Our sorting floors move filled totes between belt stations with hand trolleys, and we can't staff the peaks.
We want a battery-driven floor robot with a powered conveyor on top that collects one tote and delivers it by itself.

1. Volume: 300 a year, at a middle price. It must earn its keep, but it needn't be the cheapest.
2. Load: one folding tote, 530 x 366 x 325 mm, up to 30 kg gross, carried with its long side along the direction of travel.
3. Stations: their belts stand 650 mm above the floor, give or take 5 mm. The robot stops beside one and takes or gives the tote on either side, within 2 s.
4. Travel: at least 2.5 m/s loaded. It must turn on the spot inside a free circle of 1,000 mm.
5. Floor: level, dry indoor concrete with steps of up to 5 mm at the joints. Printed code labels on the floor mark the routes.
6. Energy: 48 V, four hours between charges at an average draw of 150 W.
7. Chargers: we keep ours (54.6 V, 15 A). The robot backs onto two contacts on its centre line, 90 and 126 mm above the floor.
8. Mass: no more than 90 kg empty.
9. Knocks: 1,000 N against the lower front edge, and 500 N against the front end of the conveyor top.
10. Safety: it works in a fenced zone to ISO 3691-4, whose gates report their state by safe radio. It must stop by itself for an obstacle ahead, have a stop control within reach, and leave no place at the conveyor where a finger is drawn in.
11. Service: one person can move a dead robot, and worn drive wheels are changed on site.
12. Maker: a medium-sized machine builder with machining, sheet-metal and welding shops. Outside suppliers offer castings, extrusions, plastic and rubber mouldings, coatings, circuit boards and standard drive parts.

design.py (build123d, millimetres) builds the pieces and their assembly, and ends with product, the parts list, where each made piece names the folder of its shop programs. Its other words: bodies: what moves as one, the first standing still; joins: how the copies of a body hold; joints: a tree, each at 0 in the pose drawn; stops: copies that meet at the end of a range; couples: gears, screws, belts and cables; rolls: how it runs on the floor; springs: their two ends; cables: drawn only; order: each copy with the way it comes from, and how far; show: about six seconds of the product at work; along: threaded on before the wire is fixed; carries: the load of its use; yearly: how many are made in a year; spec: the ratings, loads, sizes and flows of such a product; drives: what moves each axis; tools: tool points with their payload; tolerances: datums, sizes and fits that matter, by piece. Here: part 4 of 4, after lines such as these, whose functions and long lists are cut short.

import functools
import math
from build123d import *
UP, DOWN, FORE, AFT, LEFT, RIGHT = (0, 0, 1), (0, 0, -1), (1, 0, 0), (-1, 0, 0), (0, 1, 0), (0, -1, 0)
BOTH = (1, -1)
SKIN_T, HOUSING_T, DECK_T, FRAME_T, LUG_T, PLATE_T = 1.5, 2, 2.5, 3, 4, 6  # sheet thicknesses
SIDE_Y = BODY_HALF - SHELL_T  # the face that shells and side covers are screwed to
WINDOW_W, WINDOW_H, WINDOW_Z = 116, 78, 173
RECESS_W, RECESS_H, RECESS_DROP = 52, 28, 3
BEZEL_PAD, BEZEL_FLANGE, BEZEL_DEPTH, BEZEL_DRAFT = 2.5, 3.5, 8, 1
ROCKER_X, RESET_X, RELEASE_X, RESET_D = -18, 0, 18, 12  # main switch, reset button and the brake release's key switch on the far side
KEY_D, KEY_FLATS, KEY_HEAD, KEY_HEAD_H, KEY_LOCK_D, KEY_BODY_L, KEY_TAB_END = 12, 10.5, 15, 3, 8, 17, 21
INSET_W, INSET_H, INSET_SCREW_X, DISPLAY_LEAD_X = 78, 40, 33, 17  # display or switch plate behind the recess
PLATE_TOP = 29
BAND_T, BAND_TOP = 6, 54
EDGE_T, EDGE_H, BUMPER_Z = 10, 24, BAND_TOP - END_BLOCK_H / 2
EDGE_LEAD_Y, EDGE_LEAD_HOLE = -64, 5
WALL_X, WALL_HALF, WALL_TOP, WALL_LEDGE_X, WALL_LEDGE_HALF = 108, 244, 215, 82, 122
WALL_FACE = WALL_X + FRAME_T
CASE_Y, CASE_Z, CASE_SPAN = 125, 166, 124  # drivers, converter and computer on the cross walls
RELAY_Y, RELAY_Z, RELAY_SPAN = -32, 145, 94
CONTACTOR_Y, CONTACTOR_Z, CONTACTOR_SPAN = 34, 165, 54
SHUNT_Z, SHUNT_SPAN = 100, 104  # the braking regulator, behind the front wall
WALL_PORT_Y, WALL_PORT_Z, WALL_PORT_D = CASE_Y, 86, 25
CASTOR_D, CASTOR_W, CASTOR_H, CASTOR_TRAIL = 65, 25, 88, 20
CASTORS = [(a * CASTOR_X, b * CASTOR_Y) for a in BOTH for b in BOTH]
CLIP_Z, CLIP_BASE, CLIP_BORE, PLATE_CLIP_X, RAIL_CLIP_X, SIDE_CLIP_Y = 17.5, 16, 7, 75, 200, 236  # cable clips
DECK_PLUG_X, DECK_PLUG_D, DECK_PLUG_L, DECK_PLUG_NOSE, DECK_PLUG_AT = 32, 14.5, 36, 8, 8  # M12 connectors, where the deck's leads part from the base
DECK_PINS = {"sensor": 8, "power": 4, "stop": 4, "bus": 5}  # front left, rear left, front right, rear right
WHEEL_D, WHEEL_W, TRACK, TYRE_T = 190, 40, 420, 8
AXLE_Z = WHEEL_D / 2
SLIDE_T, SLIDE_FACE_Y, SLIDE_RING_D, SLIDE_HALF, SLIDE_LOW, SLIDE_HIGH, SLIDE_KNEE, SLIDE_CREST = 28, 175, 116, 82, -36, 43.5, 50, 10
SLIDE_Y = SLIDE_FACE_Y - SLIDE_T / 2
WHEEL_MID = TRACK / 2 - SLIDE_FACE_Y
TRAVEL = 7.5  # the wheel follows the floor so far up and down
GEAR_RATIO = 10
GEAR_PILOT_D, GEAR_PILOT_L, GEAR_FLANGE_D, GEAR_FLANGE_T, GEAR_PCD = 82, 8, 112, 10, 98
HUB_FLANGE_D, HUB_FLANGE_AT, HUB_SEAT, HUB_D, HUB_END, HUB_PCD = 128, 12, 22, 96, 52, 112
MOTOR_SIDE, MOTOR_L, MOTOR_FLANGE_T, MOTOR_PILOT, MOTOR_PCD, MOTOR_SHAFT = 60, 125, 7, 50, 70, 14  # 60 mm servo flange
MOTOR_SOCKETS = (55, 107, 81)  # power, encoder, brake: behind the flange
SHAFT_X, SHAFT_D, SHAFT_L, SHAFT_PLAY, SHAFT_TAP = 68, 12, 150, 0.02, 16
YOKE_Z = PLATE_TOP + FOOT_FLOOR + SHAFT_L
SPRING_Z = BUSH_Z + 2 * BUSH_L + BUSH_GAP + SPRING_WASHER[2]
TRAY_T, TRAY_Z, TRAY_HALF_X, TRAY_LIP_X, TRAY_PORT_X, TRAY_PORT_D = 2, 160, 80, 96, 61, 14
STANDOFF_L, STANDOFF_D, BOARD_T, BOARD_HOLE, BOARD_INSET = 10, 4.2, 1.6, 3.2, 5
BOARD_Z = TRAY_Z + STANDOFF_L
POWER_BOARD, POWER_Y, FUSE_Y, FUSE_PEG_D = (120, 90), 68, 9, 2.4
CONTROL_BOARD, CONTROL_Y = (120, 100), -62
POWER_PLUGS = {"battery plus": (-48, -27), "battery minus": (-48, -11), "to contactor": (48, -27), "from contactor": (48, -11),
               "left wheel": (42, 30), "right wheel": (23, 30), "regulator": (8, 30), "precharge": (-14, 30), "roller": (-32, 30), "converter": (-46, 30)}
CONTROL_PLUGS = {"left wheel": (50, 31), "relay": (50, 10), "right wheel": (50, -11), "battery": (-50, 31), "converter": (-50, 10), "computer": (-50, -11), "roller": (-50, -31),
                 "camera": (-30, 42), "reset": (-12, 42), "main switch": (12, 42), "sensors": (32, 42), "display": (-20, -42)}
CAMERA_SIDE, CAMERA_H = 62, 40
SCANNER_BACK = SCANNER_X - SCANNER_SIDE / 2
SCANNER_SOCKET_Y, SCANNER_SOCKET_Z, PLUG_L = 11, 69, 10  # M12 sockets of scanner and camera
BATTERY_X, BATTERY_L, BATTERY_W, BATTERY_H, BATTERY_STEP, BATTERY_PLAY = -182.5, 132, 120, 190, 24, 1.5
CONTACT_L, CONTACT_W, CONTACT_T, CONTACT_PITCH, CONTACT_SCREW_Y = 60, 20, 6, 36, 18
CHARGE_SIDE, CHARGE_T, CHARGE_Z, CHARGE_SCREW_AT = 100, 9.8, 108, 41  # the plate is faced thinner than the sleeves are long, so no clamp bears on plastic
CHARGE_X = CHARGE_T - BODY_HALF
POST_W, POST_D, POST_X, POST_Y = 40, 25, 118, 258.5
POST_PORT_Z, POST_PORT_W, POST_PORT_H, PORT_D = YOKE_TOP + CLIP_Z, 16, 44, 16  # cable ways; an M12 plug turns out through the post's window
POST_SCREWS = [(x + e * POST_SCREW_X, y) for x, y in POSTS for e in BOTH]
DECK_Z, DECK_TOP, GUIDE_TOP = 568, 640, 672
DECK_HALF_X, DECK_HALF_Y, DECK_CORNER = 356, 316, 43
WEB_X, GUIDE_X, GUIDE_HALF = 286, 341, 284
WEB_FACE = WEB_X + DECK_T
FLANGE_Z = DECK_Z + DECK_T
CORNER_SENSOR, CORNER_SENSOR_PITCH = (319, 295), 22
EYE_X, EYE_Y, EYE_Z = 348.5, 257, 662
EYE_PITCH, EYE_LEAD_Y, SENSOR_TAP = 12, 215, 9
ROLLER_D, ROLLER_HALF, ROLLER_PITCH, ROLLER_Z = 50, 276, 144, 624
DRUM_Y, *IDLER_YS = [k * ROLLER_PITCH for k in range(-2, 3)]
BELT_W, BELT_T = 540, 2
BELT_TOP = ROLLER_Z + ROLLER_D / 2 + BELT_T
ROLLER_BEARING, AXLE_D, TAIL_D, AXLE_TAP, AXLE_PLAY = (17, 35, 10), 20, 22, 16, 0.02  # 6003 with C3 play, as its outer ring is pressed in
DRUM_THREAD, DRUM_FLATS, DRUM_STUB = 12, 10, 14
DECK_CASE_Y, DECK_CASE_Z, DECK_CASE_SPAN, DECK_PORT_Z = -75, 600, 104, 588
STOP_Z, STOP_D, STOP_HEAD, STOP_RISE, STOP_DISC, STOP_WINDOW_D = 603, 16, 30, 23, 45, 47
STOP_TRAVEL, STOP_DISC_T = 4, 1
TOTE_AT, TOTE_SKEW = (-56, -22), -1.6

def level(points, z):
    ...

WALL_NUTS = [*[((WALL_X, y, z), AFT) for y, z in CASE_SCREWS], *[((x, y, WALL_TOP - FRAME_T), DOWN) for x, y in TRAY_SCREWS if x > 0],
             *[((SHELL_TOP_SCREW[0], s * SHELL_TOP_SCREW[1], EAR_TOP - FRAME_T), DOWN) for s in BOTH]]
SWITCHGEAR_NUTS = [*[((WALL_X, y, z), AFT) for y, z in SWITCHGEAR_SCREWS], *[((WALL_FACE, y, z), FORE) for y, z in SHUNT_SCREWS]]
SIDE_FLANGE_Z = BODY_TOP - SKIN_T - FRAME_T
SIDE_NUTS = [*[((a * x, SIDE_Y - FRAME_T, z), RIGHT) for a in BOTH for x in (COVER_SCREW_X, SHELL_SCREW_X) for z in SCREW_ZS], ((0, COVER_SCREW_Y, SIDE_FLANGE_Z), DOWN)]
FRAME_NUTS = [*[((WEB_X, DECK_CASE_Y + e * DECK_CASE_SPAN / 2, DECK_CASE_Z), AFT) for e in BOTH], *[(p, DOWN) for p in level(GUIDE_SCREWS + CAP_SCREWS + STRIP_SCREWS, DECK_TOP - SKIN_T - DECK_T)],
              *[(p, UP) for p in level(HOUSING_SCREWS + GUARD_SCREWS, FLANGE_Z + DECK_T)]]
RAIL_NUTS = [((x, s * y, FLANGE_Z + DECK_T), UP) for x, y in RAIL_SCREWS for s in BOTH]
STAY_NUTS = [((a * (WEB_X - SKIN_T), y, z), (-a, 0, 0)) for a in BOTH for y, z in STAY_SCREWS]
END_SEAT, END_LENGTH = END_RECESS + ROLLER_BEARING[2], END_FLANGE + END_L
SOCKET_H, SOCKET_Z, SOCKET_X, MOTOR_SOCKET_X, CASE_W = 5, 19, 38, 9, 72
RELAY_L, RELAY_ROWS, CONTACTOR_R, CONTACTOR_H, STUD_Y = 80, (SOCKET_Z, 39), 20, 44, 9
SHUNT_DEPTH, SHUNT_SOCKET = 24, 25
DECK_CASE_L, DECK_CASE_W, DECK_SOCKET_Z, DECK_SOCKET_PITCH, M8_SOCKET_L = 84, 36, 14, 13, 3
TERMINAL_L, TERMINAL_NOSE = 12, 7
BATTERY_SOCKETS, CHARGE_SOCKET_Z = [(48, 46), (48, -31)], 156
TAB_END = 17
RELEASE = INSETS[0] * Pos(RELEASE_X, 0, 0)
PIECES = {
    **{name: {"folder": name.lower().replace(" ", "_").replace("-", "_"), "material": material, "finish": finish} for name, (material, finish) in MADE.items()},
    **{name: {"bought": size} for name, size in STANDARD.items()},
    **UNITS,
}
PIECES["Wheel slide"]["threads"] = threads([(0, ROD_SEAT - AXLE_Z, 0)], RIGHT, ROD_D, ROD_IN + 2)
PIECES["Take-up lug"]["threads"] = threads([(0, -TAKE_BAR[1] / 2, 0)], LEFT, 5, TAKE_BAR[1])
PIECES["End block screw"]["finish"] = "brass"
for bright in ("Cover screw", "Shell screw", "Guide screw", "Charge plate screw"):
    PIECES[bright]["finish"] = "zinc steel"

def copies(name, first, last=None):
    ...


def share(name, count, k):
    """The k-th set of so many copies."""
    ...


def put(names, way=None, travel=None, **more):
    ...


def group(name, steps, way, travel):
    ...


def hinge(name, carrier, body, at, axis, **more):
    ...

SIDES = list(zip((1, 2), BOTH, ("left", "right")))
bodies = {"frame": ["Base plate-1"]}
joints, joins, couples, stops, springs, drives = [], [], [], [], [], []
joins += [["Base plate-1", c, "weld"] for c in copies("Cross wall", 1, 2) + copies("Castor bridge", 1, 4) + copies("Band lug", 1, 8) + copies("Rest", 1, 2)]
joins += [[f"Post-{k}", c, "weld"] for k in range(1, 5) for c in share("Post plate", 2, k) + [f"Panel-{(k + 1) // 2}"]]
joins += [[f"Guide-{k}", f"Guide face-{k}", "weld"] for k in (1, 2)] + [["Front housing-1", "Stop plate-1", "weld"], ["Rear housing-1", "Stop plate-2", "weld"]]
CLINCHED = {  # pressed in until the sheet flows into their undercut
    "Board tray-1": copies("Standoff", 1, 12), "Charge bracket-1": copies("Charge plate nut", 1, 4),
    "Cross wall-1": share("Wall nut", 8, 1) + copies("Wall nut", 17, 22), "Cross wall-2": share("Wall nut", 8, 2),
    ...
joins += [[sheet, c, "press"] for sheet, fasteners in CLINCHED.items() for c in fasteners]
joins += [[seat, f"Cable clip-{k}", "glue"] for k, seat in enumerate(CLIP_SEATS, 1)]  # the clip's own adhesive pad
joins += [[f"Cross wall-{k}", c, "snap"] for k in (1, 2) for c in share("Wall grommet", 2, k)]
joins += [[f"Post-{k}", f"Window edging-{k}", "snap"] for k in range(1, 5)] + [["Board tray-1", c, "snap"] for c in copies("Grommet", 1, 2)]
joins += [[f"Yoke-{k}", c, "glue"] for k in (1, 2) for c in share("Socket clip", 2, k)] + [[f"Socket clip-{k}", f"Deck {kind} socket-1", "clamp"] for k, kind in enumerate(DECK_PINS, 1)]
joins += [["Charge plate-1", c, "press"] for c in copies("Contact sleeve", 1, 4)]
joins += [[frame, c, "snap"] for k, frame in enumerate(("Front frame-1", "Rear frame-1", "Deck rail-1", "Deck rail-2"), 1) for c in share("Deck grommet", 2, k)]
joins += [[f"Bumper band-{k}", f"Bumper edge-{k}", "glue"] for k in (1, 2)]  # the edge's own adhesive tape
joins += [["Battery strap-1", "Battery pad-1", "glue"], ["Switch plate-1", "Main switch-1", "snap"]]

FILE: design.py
for k, s, side in SIDES:
    slide, wheel, rotor = f"{side} slide", f"{side} wheel", f"{side} rotor"
    bodies[slide] = [f"Wheel slide-{k}", f"Gearbox carrier-{k}", f"Wheel motor-{k}", *share("Hub bearing inner ring", 2, k), *share("Gearbox screw", 6, k), *share("Motor screw", 4, k),
                     *share("Ball bush", 4, k), *share("Bush spacer", 2, k), *share("Spring washer", 2, k),
                     f"Stop rod-{k}", f"Rod nut-{k}", *share("Buffer", 2, k), f"Buffer washer-{k}", f"Lifting nut-{k}"]
    bodies[wheel] = [f"Gearbox hub-{k}", f"Hub seal-{k}", f"Wheel rim-{k}", f"Tyre-{k}", *share("Hub bearing outer ring", 2, k), *share("Wheel screw", 8, k)]
    bodies[rotor] = [f"Motor shaft-{k}", f"Gearbox sun-{k}"]
    joints += [{"name": f"{side} suspension", "type": "slide", "on": "frame", "moves": slide, "at": [0, s * SLIDE_Y, AXLE_Z], "axis": list(UP), "range": [-TRAVEL, TRAVEL]},
               hinge(wheel, slide, wheel, (0, s * TRACK / 2, AXLE_Z), LEFT), hinge(rotor, slide, rotor, (0, s * SLIDE_Y, AXLE_Z), LEFT)]
    couples += [{"follows": rotor, "drive": wheel, "ratio": -GEAR_RATIO, "between": [f"Gearbox sun-{k}", f"Gearbox hub-{k}"], "unit": True}]
    drives += [{"joint": wheel, "by": [f"Wheel motor-{k}", f"Motor shaft-{k}"], "rated": 12, "peak": 30, "speed": 1800, "brake": True}]
    stops += [{"joint": f"{side} suspension", "at": at, "between": [buffer, f"Yoke-{k}"]} for at, buffer in zip((TRAVEL, -TRAVEL), share("Buffer", 2, k))]
    springs += [{"copy": spring, "from": [slide, [a * s * SHAFT_X, s * SLIDE_Y, SPRING_Z]], "to": ["frame", [a * s * SHAFT_X, s * SLIDE_Y, YOKE_Z]]} for a, spring in zip(BOTH, share("Wheel spring", 2, k))]
    joins += [[f"Slide foot-{k}", c, "press"] for c in share("Dowel", 2, k)] + [[f"Stop rod-{k}", c, "press"] for c in share("Buffer", 2, k)]
    joins += [[f"Wheel rim-{k}", f"Tyre-{k}", "overmould"]]

for k, (x, y) in enumerate(CASTORS, 1):
    bodies[f"castor fork {k}"], bodies[f"castor wheel {k}"] = [f"Castor fork-{k}"], [f"Castor wheel-{k}"]
    joints += [hinge(f"castor swivel {k}", "frame", f"castor fork {k}", (x, y, CASTOR_H), UP),
               hinge(f"castor wheel {k}", f"castor fork {k}", f"castor wheel {k}", (x - CASTOR_TRAIL, y, CASTOR_D / 2), LEFT)]

bodies["belt roller"] = ["Drum motor shell-1"]
joints += [hinge("belt roller", "frame", "belt roller", (0, DRUM_Y, ROLLER_Z), AFT)]
drives += [{"joint": "belt roller", "by": ["Drum motor axle-1", "Drum motor shell-1"], "rated": 3, "peak": 7.5, "speed": 2280, "brake": False}]
AXLES = [*copies("Roller axle", 1, 3), "Tail axle-1"]

for k, y in enumerate(IDLER_YS, 1):
    bodies[f"idler {k}"] = [f"Roller tube-{k}", *share("Roller end", 2, k), *share("Roller bearing outer ring", 2, k)]
    joints += [hinge(f"idler {k}", "frame", f"idler {k}", (0, y, ROLLER_Z), AFT)]
    couples += [{"follows": f"idler {k}", "drive": "belt roller", "between": [f"Roller tube-{k}", "Drum motor shell-1"], "belt": "Belt-1"}]
    for n in (2 * k - 1, 2 * k):
        joins += [[f"Roller tube-{k}", f"Roller end-{n}", "glue"], [f"Roller end-{n}", f"Roller bearing outer ring-{n}", "press"], [AXLES[k - 1], f"Dust cap-{n}", "press"]]

for k, s, button in ((1, 1, "stop button"), (2, -1, "rear stop button")):
    bodies[button] = [f"Stop button head-{k}"]
    joints += [{"name": button, "type": "slide", "on": "frame", "moves": button, "at": [s * DECK_HALF_X, 0, STOP_Z], "axis": [-s, 0, 0], "range": [0, STOP_TRAVEL]}]
bodies["release lock"] = ["Release switch lock-1"]
joints += [hinge("release lock", "frame", "release lock", RELEASE.position, RIGHT, range=[0, 90])]
TOTE_PARTS = ["Tote base-1", "Tote walls-1", "Tote rim-1"]
bodies["tote"] = TOTE_PARTS
TOTE_RUN = 240  # the tote lies loose on the belt, whose friction carries it off to either side
joints += [{"name": "tote", "type": "slide", "on": "frame", "moves": "tote", "at": [*TOTE_AT, BELT_TOP], "axis": list(LEFT), "range": [0, TOTE_RUN], "loose": True}]


def drive_steps(k, s):
    out, inward = (0, s, 0), (0, -s, 0)
    gearbox = [f"Gearbox carrier-{k}", f"Gearbox hub-{k}", f"Gearbox sun-{k}", f"Hub seal-{k}", *share("Hub bearing inner ring", 2, k), *share("Hub bearing outer ring", 2, k)]
    bushes, screws = share("Ball bush", 4, k), share("Shaft screw", 4, k)
    foot = [put(f"Slide foot-{k}"), put(share("Dowel", 2, k), DOWN, 15), put(share("Slide shaft", 2, k), UP, 20), put(screws[::2], DOWN, 25)]
    return [put(f"Wheel slide-{k}"), put(bushes[::2], UP, 80), put(share("Bush spacer", 2, k), UP, 50), put(bushes[1::2], UP, 35),
            put(gearbox, out, 20), put(share("Gearbox screw", 6, k), inward, 45),
            put([f"Wheel motor-{k}", f"Motor shaft-{k}"], inward, 60), put(share("Motor screw", 4, k), inward, 130),
            put(f"Stop rod-{k}", UP, 20), put(f"Rod nut-{k}", UP, 70), put(f"Buffer-{2 * k - 1}", UP, 65),
            *group(f"foot {k}", foot, DOWN, 160), put(share("Spring washer", 2, k), UP, 50), put(share("Wheel spring", 2, k), UP, 50),
            put(f"Yoke-{k}", UP, 50), put(screws[1::2], UP, 25), put(f"Buffer-{2 * k}", UP, 30), put(f"Buffer washer-{k}", UP, 15), put(f"Lifting nut-{k}", UP, 15),
            put(share("Socket clip", 2, k), UP, 10)]


def wheel_steps(k, s):
    """Down between the posts, then in onto the hub."""
    clear = HUB_END - WHEEL_MID + WHEEL_W / 2 + 1
    moulded = [put(f"Wheel rim-{k}"), put(f"Tyre-{k}", in_place="poured")]  # the melt runs round the rim in the mould
    return [{"group": f"wheel {k}", "steps": moulded}, put(f"@wheel {k}", path=[[0, s * clear, 0], [0, 0, 260]]), put(share("Wheel screw", 8, k), (0, s, 0), 45)]


def clinch_steps(names, seats, flip=(1, 1, 1)):
    """Clinch nuts, each from its own side of the sheet."""
    ways = dict.fromkeys(out for _, out in seats)
    return [put([name for name, (_, out) in zip(names, seats) if out == way], [f * c for f, c in zip(flip, way)], 8) for way in ways]


def wall_steps(k, s):
    wall = f"Cross wall-{k}"
    return [put(wall), *clinch_steps(CLINCHED[wall], WALL_NUTS + SWITCHGEAR_NUTS, (s, s, 1))]


def portal_steps(k, s):
    a, b = 2 * k - 1, 2 * k
    return [put(f"Panel-{k}"), put(f"Post-{a}", LEFT, 30), put(f"Post-{b}", RIGHT, 30),
            put([f"Post plate-{2 * n - 1}" for n in (a, b)], DOWN, 20), put([f"Post plate-{2 * n}" for n in (a, b)], UP, 20)]


def idler_steps(k):
    steps = [put(f"Roller tube-{k}"), put(AXLES[k - 1], FORE, 600)]
    for n, way in ((2 * k - 1, FORE), (2 * k, AFT)):
        steps += [put(f"Roller end-{n}", way, 70), put([f"Roller bearing inner ring-{n}", f"Roller bearing outer ring-{n}"], way, 45), put(f"Dust cap-{n}", way, 35)]
    return steps


def side_steps(k, s):
    inward = (0, -s, 0)
    switches = [put("Switch plate-1"), put("Reset button-1", LEFT, 25), put("Reset button nut-1", RIGHT, 20),
                put(["Release switch-1", "Release switch lock-1"], LEFT, 25), put("Release switch nut-1", RIGHT, 25), put("Main switch-1", LEFT, 25)]
    inset = group("switches", switches, inward, 20) if s > 0 else [put("Display-1", inward, 20)]
    return [put(f"Side wall-{k}"), *clinch_steps(share("Side wall nut", 9, k), SIDE_NUTS, (s, s, 1)), put(share("Bezel stud", 4, k), (0, s, 0), 15),
            put(copies("Cable clip", 3 * k - 2, k + 2), DOWN, 10), put(f"Bezel-{k}", inward, 20), put(share("Bezel nut", 4, k), inward, 15), *inset, put(share("Inset screw", 2, k), inward, 15)]


def frame_steps(k, s, frame, case):
    out = (s, 0, 0)
    eyes = copies("Photo-eye receiver" if s > 0 else "Photo-eye emitter", 1, 2)
    corner = [put(copies("Corner sensor", 1, 2), out, 50), put(copies("Sensor screw", 9, 12), DOWN, 15)] * (s > 0)
    return [put(frame), *clinch_steps(CLINCHED[frame], FRAME_NUTS + RAIL_NUTS, (s, 1, 1)),
            put(share("Deck grommet", 2, k), out, 15), put(f"Take-up lug-{k}", out, 70), put(share("Lug screw", 2, k), (-s, 0, 0), 20),
            put(case, out, 70), put(copies("Case screw", 13 + 2 * k, 14 + 2 * k), out, 70), put(eyes, UP, 15), put(share("Sensor screw", 4, k), DOWN, 15), *corner]


def axle_steps(k, s):
    out = (s, 0, 0)
    return [put(f"Drum nut-{k}", out, 70), put(share("Axle washer", 3, k), out, 70), put(share("Axle screw", 3, k) + share("Stay screw", 4, k), out, 80),
            *group(f"jack {k}", [put(f"Jack screw-{k}"), put(f"Jack nut-{k}", LEFT, 60)], RIGHT, 60)]


def housing_steps(k, s, housing):
    out, inward = (s, 0, 0), (-s, 0, 0)
    return [put(housing), put(f"Stop plate-{k}", inward, 40), put(f"Stop disc-{k}", out, 10), put([f"Stop button body-{k}", f"Stop button head-{k}"], out, 20),
            put(f"Stop button nut-{k}", inward, 20), put(f"Stop button contacts-{k}", inward, 20)]


deck_steps = [
    {"group": "rear frame", "steps": frame_steps(2, -1, "Rear frame-1", "Roller driver-1")}, put("@rear frame"),
    put(["Drum motor axle-1", "Drum motor shell-1"], FORE, 30),
    *[step for k in range(1, 5) for step in group(f"idler {k}", idler_steps(k), FORE, 20)],
    *[step for k in (1, 2) for step in group(f"stay {k}", [put(f"Deck stay-{k}"), *clinch_steps(share("Stay nut", 4, k), STAY_NUTS)], UP, 40)], *axle_steps(2, -1),
    put("Belt-1", FORE, 600),
    *group("front frame", frame_steps(1, 1, "Front frame-1", "Sensor hub-1"), FORE, 30), *axle_steps(1, 1),
    *[step for k in (1, 2) for step in group(f"rail {k}", [put(f"Deck rail-{k}"), put(share("Post nut", 4, k) + share("Deck grommet", 2, k + 2) + share("Cable clip", 2, k + 4), UP, 25)], DOWN, 60)],
    put(copies("Rail screw", 1, 8), DOWN, 15),
    put(["Roller feed plug-1", "Roller sensor plug-1"], LEFT, 10), put(["Roller motor plug-1", "Roller bus plug-1", "Roller sensor plug-2"], RIGHT, 10),
    put("Belt guard-1", DOWN, 25), put(copies("Guard screw", 1, 6), DOWN, 15),
    *group("front housing", housing_steps(1, 1, "Front housing-1"), FORE, 90),
    *group("rear housing", housing_steps(2, -1, "Rear housing-1"), AFT, 90), put(copies("Housing screw", 1, 6), DOWN, 15),
    *[step for k in (1, 2) for step in group(f"guide {k}", [put(f"Guide-{k}"), put(f"Guide face-{k}", DOWN, 40)], UP, 40)],
    put(copies("Corner cap", 1, 4), UP, 15), put(copies("Guide screw", 1, 12), UP, 15),
    put(copies("Edge strip", 1, 2), UP, 15), put(copies("Edge strip screw", 1, 8), UP, 15),
]
order = [
    put("Base plate-1"), put(copies("Band lug", 1, 8) + copies("Rest", 1, 2), UP, 20),
    *[step for k in range(1, 5) for step in group(f"bridge {k}", [put(f"Castor bridge-{k}"), put(share("Castor nut", 4, k), UP, 8)], UP, 20)],
    *[step for k, s, side in SIDES for step in group(f"cross wall {k}", wall_steps(k, s), UP, 90)], put(copies("Cable clip", 5, 8), UP, 10),
    put(copies("Wall grommet", 1, 2), AFT, 15), put(copies("Wall grommet", 3, 4), FORE, 15),
    put(copies("Castor shim", 1, 4), DOWN, 100), *[put([f"Castor {part}-{k}" for part in ("plate", "fork", "wheel")], DOWN, 100) for k in range(1, 5)], put(copies("Castor screw", 1, 16), DOWN, 90),
    put("Earthing strap-1", DOWN, 15), put("Earthing screw-1", DOWN, 20),
    put("Braking regulator-1", AFT, 30), put(copies("Case screw", 13, 14), AFT, 40),
    *[step for k, s, side in SIDES for step in group(f"{side} drive", drive_steps(k, s), UP, 260)], put(copies("Drive screw", 1, 8), UP, 220),
    put([*copies("Wheel driver", 1, 2), "Safety relay-1", "Contactor-1"], FORE, 40), put(copies("Case screw", 1, 8), FORE, 60),
    put(["Converter-1", "Computer-1"], AFT, 40), put(copies("Case screw", 9, 12), AFT, 40),
    *group("scanner", [put("Scanner bracket-1"), put("Laser scanner-1", FORE, 20), put(copies("Scanner screw", 1, 4), AFT, 45)], UP, 120),
    *group("charge plate", [put("Charge bracket-1"), put(copies("Charge plate nut", 1, 4), FORE, 8), put("Charge plate-1", AFT, 20), put(copies("Charge plate screw", 1, 4), AFT, 25),
                            put(copies("Contact sleeve", 1, 4), AFT, 15), put(copies("Charge contact", 1, 2), AFT, 15),
                            put(copies("Cable lug", 1, 2) + copies("Contact washer", 1, 2), FORE, 15), put(copies("Contact screw", 1, 4), FORE, 25)], UP, 100),
    put(copies("Foot screw", 1, 4), UP, 30),
    *group("tray", [put("Board tray-1"), put(copies("Standoff", 1, 12), DOWN, 15), put(copies("Grommet", 1, 2), UP, 60), put("Code camera-1", DOWN, 15), put(copies("Camera screw", 1, 4), UP, 15),
                    put(["Power board-1", "Control board-1"], UP, 60), put(copies("Board screw", 1, 12), UP, 55)], UP, 120),
    put(copies("Tray screw", 1, 4), UP, 15), put([f"Deck {kind} socket-1" for kind in DECK_PINS], UP, 20),
    put("Battery-1", UP, 230), *group("strap", [put("Battery strap-1"), put("Battery pad-1", DOWN, 125)], UP, 130), put(copies("Strap screw", 1, 2), UP, 15),
    *[step for k, s, side in SIDES for step in group(f"portal {k}", portal_steps(k, s), (s, 0, 0), 260)],
    *[put([f"Post foot screw-{n}" for n, (x, y) in enumerate(POST_SCREWS, 1) if y * s > 0], path=[[0, 0, 260], [0, s * 70, 0]]) for s in BOTH],
    *[step for k, s, side in SIDES for step in wheel_steps(k, s)],
    *[step for k, s, side in SIDES for step in group(f"{side} wall", side_steps(k, s), UP, 240)], put(copies("Foot screw", 5, 8), UP, 20),
]
order += [step for k, s, side in SIDES for step in (
    put(f"Bumper band-{k}", (s, 0, 0), 310), put(copies("Band screw", 4 * k - 3, 4 * k - 2), (s, 0, 0), 15),
    put(f"Band screw-{4 * k - 1}", (0, s, 0), 15), put(f"Band screw-{4 * k}", (0, -s, 0), 15), put(f"Bumper edge-{k}", (s, 0, 0), 290))]
order += [step for k, s, side in SIDES for step in (put(share("End block", 2, k), (0, s, 0), 15), put(share("End block screw", 4, k), (0, s, 0), 25))]
order += [
    put("Front shell-1", FORE, 220), put("Rear shell-1", AFT, 220),
    put(copies("Shell screw", 1, 2) + copies("Shell screw", 7, 8), LEFT, 15), put(copies("Shell screw", 3, 6), RIGHT, 15), put(copies("Shell screw", 9, 12), UP, 15),
    # the deck comes wired and tested; its four plugs drop down the posts and are drawn out of the windows, with the centre band still open
    *group("deck", deck_steps, UP, 30), put(copies("Post head screw", 1, 8), DOWN, 25),
    put(["Deck sensor plug-1", "Deck power plug-1"], LEFT, 15), put(["Deck stop plug-1", "Deck bus plug-1"], RIGHT, 15),
    *[put(share("Window edging", 2, k), (-s, 0, 0), 15) for k, s, side in SIDES],
    *[step for k, s, side in SIDES for step in (put(f"Side cover-{k}", (0, s, 0), 80), put(share("Cover screw", 4, k), (0, s, 0), 15))],
    put("Top cover-1", path=[[0, 0, 40], [0, -560, 0]]), put(copies("Cover screw", 9, 10), UP, 15),
    put(TOTE_PARTS, UP, 40),
]


def lead(d, *corners, finish="black rubber"):
    """A cable along straight runs between these corners, bent at 3.6 diameters."""
    points = [Vector(p) for p in corners]
    ways = [(b - a).normalized() for a, b in zip(points, points[1:])]
    through = [(points[0], ways[0])]
    for corner, before, after in zip(points[1:], ways, ways[1:]):
        reach = 3.6 * d * math.tan(math.radians(before.get_angle(after)) / 2)
        through += [(corner - before * reach, before), (corner + after * reach, after)]
    through += [(points[-1], ways[-1])]
    return {"d": d, "finish": finish, "through": [["frame", [round(c, 2) for c in p], [round(c, 3) for c in way]] for p, way in through]}


def plug(board, name):
    plugs, y = (POWER_PLUGS, POWER_Y) if board == "power" else (CONTROL_PLUGS, CONTROL_Y)
    return plugs[name][0], y + plugs[name][1], BOARD_Z + BOARD_T


def case_top(a, s, u):
    """An upper socket of the case on the front (a = 1) or rear wall, left (s = 1) or right."""
    return a * (WALL_FACE + SOCKET_Z), s * CASE_Y + u * SOCKET_X, CASE_Z + CASE_W / 2 + SOCKET_H


def case_foot(a, s):
    """The inner of its lower sockets."""
    return a * (WALL_FACE + SOCKET_Z), s * (CASE_Y - SOCKET_X), CASE_Z - CASE_W / 2 - SOCKET_H


def relay_terminal(end, y, row=1):
    return WALL_FACE + RELAY_ROWS[row], RELAY_Y + y, RELAY_Z + end * RELAY_L / 2


def bridge(first, z, last, *between):
    """Up from one socket, across at a level, and down into another."""
    return [first, *level([first[:2], *between, last[:2]], z), last]


def up_post(a, s, out):
    """From a deck plug in at a post's window, up the post, under the belt and through the deck's frame."""
    y, x, lane = s * POST_Y, a * POST_X, a * DECK_PLUG_X
    return [*level([(lane, s * (SLIDE_Y + DECK_PLUG_AT + DECK_PLUG_L)), (lane, y), (x, y)], POST_PORT_Z), (x, y, DECK_PORT_Z), (a * out, y, DECK_PORT_Z)]


def to_deck(a, s):
    """Up a post to the middle socket, or on the right the lowest, of the case in the deck."""
    return [*up_post(a, s, 314), (a * 314, s * 220, DECK_PORT_Z), *deck_socket(a, s, min(s, 0), 180)]


def socket_tail(a, s):
    return a * DECK_PLUG_X, s * (SLIDE_Y + DECK_PLUG_AT - DECK_PLUG_L), POST_PORT_Z


def to_board(a, s, last, *between):
    """From a deck socket across the tray and down into a plug."""
    return [socket_tail(a, s), *level([*between, last[:2]], POST_PORT_Z), last]


def to_switch(x, *corners, tabs=TAB_END):
    """Along these corners, through a clip under the far side wall's flange, and down to a switch."""
    return [*corners, (-x, SIDE_CLIP_Y - 20, SIDE_RUN_Z), (-x, INSET_Y - 34, SIDE_RUN_Z), (-x, INSET_Y - 34, INSET_Z), (-x, INSET_Y - tabs, INSET_Z)]


def deck_socket(a, s, row, y):
    x, z = a * (WEB_FACE + DECK_SOCKET_Z), DECK_CASE_Z + row * DECK_SOCKET_PITCH
    return [(x, s * y, z), (x, DECK_CASE_Y + s * (DECK_CASE_L / 2 + (M8_SOCKET_L if a > 0 else TERMINAL_L)), z)]


def from_motor(s, k):
    return [f"{'left' if s > 0 else 'right'} slide", [MOTOR_SIDE / 2 + 12, s * (SLIDE_FACE_Y - GEAR_PILOT_L - MOTOR_SOCKETS[k]), AXLE_Z], list(FORE)]


def motor_lead(d, s, k, finish):
    """Power (k = 0) or encoder: a slack bow from the sprung motor, through the wall, up to the driver."""
    u, x = 2 * k - 1, WALL_FACE + SOCKET_Z
    y, z, socket = s * CASE_Y + 4 * u, WALL_PORT_Z - 4 * u - 1, (x, s * CASE_Y + u * MOTOR_SOCKET_X, CASE_Z - CASE_W / 2 - SOCKET_H)
    return {"d": d, "finish": finish, "through": [from_motor(s, k), ["frame", [WALL_X - 3, y, z], list(FORE)], ["frame", [x, y, z + x - WALL_X + 3], list(UP)], ["frame", list(socket), list(UP)]]}


def brake_lead(s):
    """The same way through the wall, then to the safety relay."""
    y, z, last = s * CASE_Y - 3, WALL_PORT_Z - 7, relay_terminal(-1, 5 * s, 0)
    cable = lead(3.5, *level([(WALL_X - 3, y), (last[0], y), last[:2]], z), last, finish=YELLOW)
    return {**cable, "through": [from_motor(s, 2), *cable["through"]]}


# The harness lies between the cross walls' tops and the top cover's lips
RUN_Z, LOW_RUN_Z, SIDE_RUN_Z, HIGH_RUN_Z, TOP_RUN_Z, TRAY_RUN_Z, FLOOR_RUN_Z = 230, 222, SIDE_FLANGE_Z - CLIP_Z, 239, 244, 204, PLATE_TOP + CLIP_Z
GREY, ORANGE, YELLOW, RED = "grey plastic", "orange plastic", "yellow plastic", "red plastic"
DISCHARGE, BATTERY_DATA = [(BATTERY_X + x, y, PLATE_TOP + BATTERY_H - BATTERY_STEP + SOCKET_H) for x, y in BATTERY_SOCKETS]
STUD_X, CHARGE_LANE, INSET_Y, INSET_Z = WALL_FACE + CONTACTOR_H + 3, BATTERY_X - BATTERY_L / 2 - 7, SIDE_Y - FRAME_T - BEZEL_DEPTH, WINDOW_Z - RECESS_DROP

# Rails
#   48 V (40 to 54.6), 24 A rated, 60 A peak: battery (40 A, 80 A for 10 s), switched by its protection board when the main switch closes its enable line;
#   two 6 mm2 cores to the power board's M5 terminals.
#   48 V drives, 58 A peak: through the 100 A contactor (two 6 mm2 cores); fused 25 A to each wheel driver (2 x 2.5 mm2), which draws 25 A at most,
#   10 A to the roller driver and 15 A to the braking regulator (2 x 1.5 mm2). When the battery is full or cut off, the regulator holds this rail at 56 V
#   Precharge, 1.2 A: for a second before the contactor closes, a contact of the safety relay fills the drives' capacitors through 47 ohms (2 x 0.34 mm2).
#   48 V to the converter and the precharge, fused 3 A (2 x 0.75 mm2). 24 V, 3 A: converter to control board; it feeds each bus cable (24 V, ground, CAN; 4 x 0.34 mm2).
#   5 V, 0.5 A and 3.3 V, 0.2 A: made on the control board for its controller, its buzzer and the display.
#   Charging, 54.6 V 15 A: the two contacts, by single 4 mm2 cores to the battery's charge port, which is dead until the charger is sensed.
# Motors, brakes, encoders
#   Wheel motors (10 A, 25 A peak): phase outputs of their own wheel driver, orange cable 3 x 1.5 mm2. Wheel encoders: the same driver's input, grey screened cable.
#   Wheel brakes (24 V, 0.3 A): each by a lead of its own from the safety relay, which switches both its poles. Their 8 N m at the wheel is less than the tyre grips.
#   Drum motor (3 A, 8 A peak) and its Hall encoder: one lead of 3 x 0.75 + 5 x 0.14 mm2 through the hollow axle to the roller driver's 8-pole motor plug (13 A, 320 V).
#   That driver's feed (8 A peak, fused 10 A) passes the 12 A deck plug and ends in its 12 A feed plug, which takes cores to 2.5 mm2.
# Stop circuit
#   Inputs of the safety relay: both stop buttons in series (2 NC each, up the front right post), the scanner's two safe outputs, both bumper edges, reset button, release switch (2 NO),
#   the contactor's mirror contact, both encoders' signals from the wheel drivers, and the fence's safe telegram, which the computer's radio passes on by Ethernet.
#   A lead of 12 x 0.14 mm2 to each wheel driver carries stop ramp, torque off and torque limit, each on two channels, and the encoder's signals.
#   At a stop the motors first brake the robot down the ramp, and only at standstill
#   does the relay close the brakes, take the torque off and drop the contactor, which also stops the belt. It takes no reset while the mirror contact is open.
#   The brakes slip (230 J each) only if the supply fails, or the speed lags 0.1 s behind the ramp. After that, and at every charge, each driver loads
#   its closed brake with 0.6 N m; a robot whose brake creeps stays out of service.
#   From the encoders the relay picks 4.6 m at full speed, 1.5 m up to 1.5 m/s, 0.4 m up to 0.3 m/s, or the front third of the deck's sweep when turning on the spot.
#   The scanner's warning field goes to the computer by Ethernet.
#   Nothing on board watches the deck's rear, 48 beyond the bumper, or its rear corners, which sweep 109 outside it. So the robot works only behind a fence
#   (a confined zone of ISO 3691-4), with a circle of 930 kept free at each turning place: the relay allows torque only while the gates' interlock reports them shut,
#   and stops the robot at an open gate or after 0.2 s without its telegram. It also stops a turn over 180 degrees a second, and backing over 0.1 m/s (0.6 J);
#   for backing it limits the drivers to 6 N m a wheel, a push of 126 N.
#   The release switch takes a key. The relay accepts it only if both its channels close within 0.5 s of each other, after a second of standstill with torque and
#   contactor off; it then opens the brakes, so that the robot can be pushed. The stop button, 0.5 m/s or two minutes close them again, until the key is turned anew.
#   Turned on the move, or with one channel or a shorted lead, it only starts the stop ramp. The robot takes no reset until the key is off.
# Sensors and bus
#   Emitters: the roller driver's sensor supplies. Code camera, computer, battery data and the three drivers: CAN on the control board. Display: its serial port.
#   The deck's four leads part on the yokes, under the top cover, at M12 connectors of which each fits only its own: power 2 of 4 pins, bus 4 of 5, stop 4 of 4, sensors 6 of 8.
#   At their upper ends the deck's grommets pass the hub's 8-pin M8 plug, the stop button's push-on tabs, and ferruled cores, which then go into the roller driver's plugs.
cables = [
    *[lead(5, *bridge((DISCHARGE[0], DISCHARGE[1] + 3.6 * e, DISCHARGE[2]), RUN_Z, plug("power", name)), finish=core) for e, name, core in ((1, "battery minus", "black rubber"), (-1, "battery plus", RED))],
    *[lead(5, *bridge(plug("power", name), RUN_Z, (STUD_X, CONTACTOR_Y + e * STUD_Y, CONTACTOR_Z + 4)), finish=RED) for e, name in zip(BOTH, ("from contactor", "to contactor"))],
    lead(6, *bridge(plug("power", "left wheel"), RUN_Z, case_top(1, 1, -1))),
    lead(6, *bridge(plug("power", "right wheel"), RUN_Z, case_top(1, -1, -1), (POWER_PLUGS["right wheel"][0], -CASE_Y - SOCKET_X))),
    lead(6, *to_board(-1, 1, plug("power", "roller"))),
    lead(6, *to_deck(-1, 1)),
    lead(5, *bridge(plug("power", "regulator"), TRAY_RUN_Z, (TRAY_PORT_X, 0, SHUNT_Z + SHUNT_SOCKET), (POWER_PLUGS["regulator"][0], 0)), (WALL_X - SHUNT_DEPTH - SOCKET_H, 0, SHUNT_Z + SHUNT_SOCKET)),
    lead(5, *bridge(plug("power", "converter"), RUN_Z, case_top(-1, 1, -1))),
    lead(5, *bridge(case_top(-1, 1, 1), RUN_Z, plug("control", "converter"), (-DECK_PLUG_X, CASE_Y + SOCKET_X), (-DECK_PLUG_X, -26))),
    *[lead(4.5, (CHARGE_X + 3, -e * (CONTACT_SCREW_Y - 16), CHARGE_Z + e * CONTACT_PITCH / 2), (CHARGE_X + 3, e * 8, CHARGE_Z + e * CONTACT_PITCH / 2),
           (CHARGE_LANE, e * 32, CHARGE_Z + e * CONTACT_PITCH / 2 + 32), (CHARGE_LANE, e * 32, PLATE_TOP + CHARGE_SOCKET_Z), finish=core) for e, core in zip(BOTH, (RED, "black rubber"))],
    *[motor_lead(d, s, k, finish) for s in BOTH for k, (d, finish) in enumerate(((7, ORANGE), (5, GREY)))],
    *[brake_lead(s) for s in BOTH],
    lead(6, (-WEB_X - DRUM_STUB, DRUM_Y, ROLLER_Z), (-322, DRUM_Y, ROLLER_Z), (-322, -235, ROLLER_Z), *deck_socket(-1, -1, 0, 180), finish=ORANGE),

    lead(4.5, *bridge(BATTERY_DATA, RUN_Z, plug("control", "battery")), finish=GREY),
    lead(5, *bridge(plug("control", "computer"), RUN_Z, case_top(-1, -1, 1)), finish=GREY),
    lead(4.5, *bridge(plug("control", "left wheel"), RUN_Z, case_top(1, 1, 1), (DECK_PLUG_X, 20), (DECK_PLUG_X, CASE_Y + SOCKET_X)), finish=GREY),
    lead(4.5, *bridge(plug("control", "right wheel"), RUN_Z, case_top(1, -1, 1)), finish=GREY),
    lead(4.5, *to_board(-1, -1, plug("control", "roller"), (-DECK_PLUG_X, -WALL_LEDGE_HALF)), finish=GREY),
    lead(4.5, *to_deck(-1, -1), finish=GREY),
    lead(5, *to_board(1, 1, plug("control", "sensors")), finish=GREY),
    lead(5, *to_deck(1, 1), finish=GREY),
    lead(4.5, (-CAMERA_SIDE / 2 - PLUG_L, 0, TRAY_Z - CAMERA_H / 2), *bridge((-TRAY_PORT_X, 0, TRAY_Z - CAMERA_H / 2), LOW_RUN_Z, plug("control", "camera")), finish=GREY),
    lead(3.5, *bridge(plug("control", "display"), SIDE_RUN_Z, (-DISPLAY_LEAD_X, 34 - INSET_Y, INSET_Z)), (-DISPLAY_LEAD_X, 9 - INSET_Y, INSET_Z), finish=GREY),
    *[lead(3, *to_switch(x, plug("control", name), *level([plug("control", name)[:2], (CONTROL_PLUGS[name][0], SLIDE_Y + 20)], SIDE_RUN_Z)), finish=GREY)
      for name, x in (("main switch", ROCKER_X), ("reset", RESET_X))],
    lead(5, (SCANNER_BACK - PLUG_L, SCANNER_SOCKET_Y, SCANNER_SOCKET_Z), (140, SCANNER_SOCKET_Y, SCANNER_SOCKET_Z), *level([(140, EDGE_LEAD_Y), (case_foot(-1, -1)[0], EDGE_LEAD_Y)], FLOOR_RUN_Z),
         (*case_foot(-1, -1)[:2], AXLE_Z), case_foot(-1, -1), finish=GREY),
    *[lead(3.5, (a * EYE_X, s * (EYE_Y - 10), DECK_TOP + 8), (a * EYE_X, s * EYE_LEAD_Y, DECK_TOP + 8), (a * EYE_X, s * EYE_LEAD_Y, DECK_CASE_Z + DECK_SOCKET_PITCH), *deck_socket(a, s, 1, 150), finish=GREY) for a in BOTH for s in BOTH],
    *[lead(3.5, *[(CORNER_SENSOR[0] + u, s * (CORNER_SENSOR[1] - u), FLANGE_Z + 11) for u in (11.3, 21)], (CORNER_SENSOR[0] + 21, s * 200, FLANGE_Z + 11), *deck_socket(1, s, -1, 150), finish=GREY) for s in BOTH],

    lead(5, *bridge(plug("control", "relay"), RUN_Z, relay_terminal(1, -15, 0)), finish=YELLOW),
    lead(3.5, *bridge(plug("power", "precharge"), LOW_RUN_Z, relay_terminal(1, 5), (38, -8), (WALL_LEDGE_X, RELAY_Y + 5)), finish=YELLOW),
    lead(4, *bridge(relay_terminal(1, 15), RELAY_Z + 60, (WALL_FACE + 28, CONTACTOR_Y, CONTACTOR_Z + CONTACTOR_R)), finish=YELLOW),
    *[lead(5.5, *bridge(relay_terminal(-1, 15 * s, 0), WALL_PORT_Z - 1.5, case_foot(1, s)), finish=YELLOW) for s in BOTH],
    lead(3.5, *to_switch(RELEASE_X, relay_terminal(1, -5), *level([relay_terminal(1, -5)[:2], (WALL_LEDGE_X + 5, RELAY_Y - 5)], RUN_Z),
                       *level([(TRAY_PORT_X, RELAY_Y - 5), (-RELEASE_X, RELAY_Y - 5), (-RELEASE_X, SLIDE_Y + 20)], HIGH_RUN_Z), tabs=KEY_TAB_END), finish=YELLOW),
    lead(5, relay_terminal(1, 12, 0), *level([relay_terminal(1, 12, 0)[:2], (WALL_LEDGE_X + 5, RELAY_Y + 12)], RUN_Z),
         *level([(TRAY_PORT_X, RELAY_Y + 12), (-TRAY_PORT_X, RELAY_Y + 12), (-TRAY_PORT_X, -CASE_Y)], TOP_RUN_Z),
         *level([(-WALL_LEDGE_X - 5, -CASE_Y - SOCKET_X), case_top(-1, -1, -1)[:2]], RUN_Z), case_top(-1, -1, -1), finish=GREY),
    lead(4.5, socket_tail(1, -1), (DECK_PLUG_X, -112, POST_PORT_Z), *level([(TRAY_PORT_X + 8, -112), (relay_terminal(1, -15)[0], -112), relay_terminal(1, -15)[:2]], LOW_RUN_Z),
         relay_terminal(1, -15), finish=YELLOW),
    lead(4.5, *up_post(1, -1, 318), (318, -230, DECK_PORT_Z), (324, -195, STOP_Z), (324, -6, STOP_Z), finish=YELLOW),
    # from the rear stop button along the right deck rail to the front one, 4 x 0.14 mm2
    lead(3.5, (-324, -6, STOP_Z), (-324, -195, STOP_Z), *level([(-318, -230), (-318, -POST_Y), (314, -POST_Y), (314, -230)], DECK_PORT_Z + 4.1),
         (319, -195, STOP_Z + 4), (319, -6, STOP_Z + 4), finish=YELLOW),
    lead(6, (SCANNER_BACK - PLUG_L, -SCANNER_SOCKET_Y, SCANNER_SOCKET_Z), (SCANNER_BACK - 22, -SCANNER_SOCKET_Y, SCANNER_SOCKET_Z), (*relay_terminal(-1, 16)[:2], SCANNER_SOCKET_Z),
         relay_terminal(-1, 16), finish=YELLOW),
    lead(3.5, (SIDE_Y + BAND_T, EDGE_LEAD_Y, BUMPER_Z), (SCANNER_BACK, EDGE_LEAD_Y, BUMPER_Z), (*relay_terminal(-1, -16)[:2], BUMPER_Z), relay_terminal(-1, -16), finish=YELLOW),
    lead(3.5, (-SIDE_Y - BAND_T, -EDGE_LEAD_Y, BUMPER_Z), (-200, -EDGE_LEAD_Y, BUMPER_Z), *level([(-140, -EDGE_LEAD_Y), (135, -EDGE_LEAD_Y), relay_terminal(-1, 0)[:2]], FLOOR_RUN_Z), relay_terminal(-1, 0), finish=YELLOW),
]

TOTE_TURN = math.degrees(TOTE_RUN / (ROLLER_D / 2 + BELT_T))
product = {
    "name": "Tote sorting mobile robot with a cross-belt conveyor top",
    "yearly": 300,
    "pieces": PIECES,
    "bodies": bodies,
    "joins": joins,
    "joints": joints,
    "stops": stops,
    "couples": couples,
    "springs": springs,
    "drives": drives,
    "tools": [{"on": "Belt-1", "at": [0, 0, BELT_TOP], "payload_kg": 30}],
    "rolls": {"along": list(FORE), "wheels": [["left wheel", "Tyre-1"], ["right wheel", "Tyre-2"], *[[f"castor wheel {k}", f"Castor wheel-{k}"] for k in range(1, 5)]]},
    "cables": cables,
    "order": order,
    "tolerances": {"Roller end": {"features": [{"at": [0, 0, ROLLER_BEARING[2] / 2 - END_SEAT], "size": "JS7"}]}},  # about END_BORE, this is the bearing's N7
    "carries": [{"on": copies("Roller tube", 1, 3), "newtons": 300}],
    "show": [
        {"move": {"roll": 700}, "seconds": 2},
        {"move": {"belt roller": TOTE_TURN, "tote": TOTE_RUN}, "seconds": 1.2},
        {"move": {"belt roller": 0, "tote": 0}, "seconds": 1.2},
        {"move": {"roll": 1400}, "seconds": 2},
    ],
    "spec": {"size": [756, 632, 672], "grams": 70000, "volts": 48, "watts": 150, "run_hours": 4,
             "loads": [{"on": "Front housing-1", "newtons": 500, "way": list(AFT)}, {"on": "Bumper band-1", "newtons": 1000, "way": list(AFT)}, {"joint": "left wheel", "newton_metres": 30}]},
}
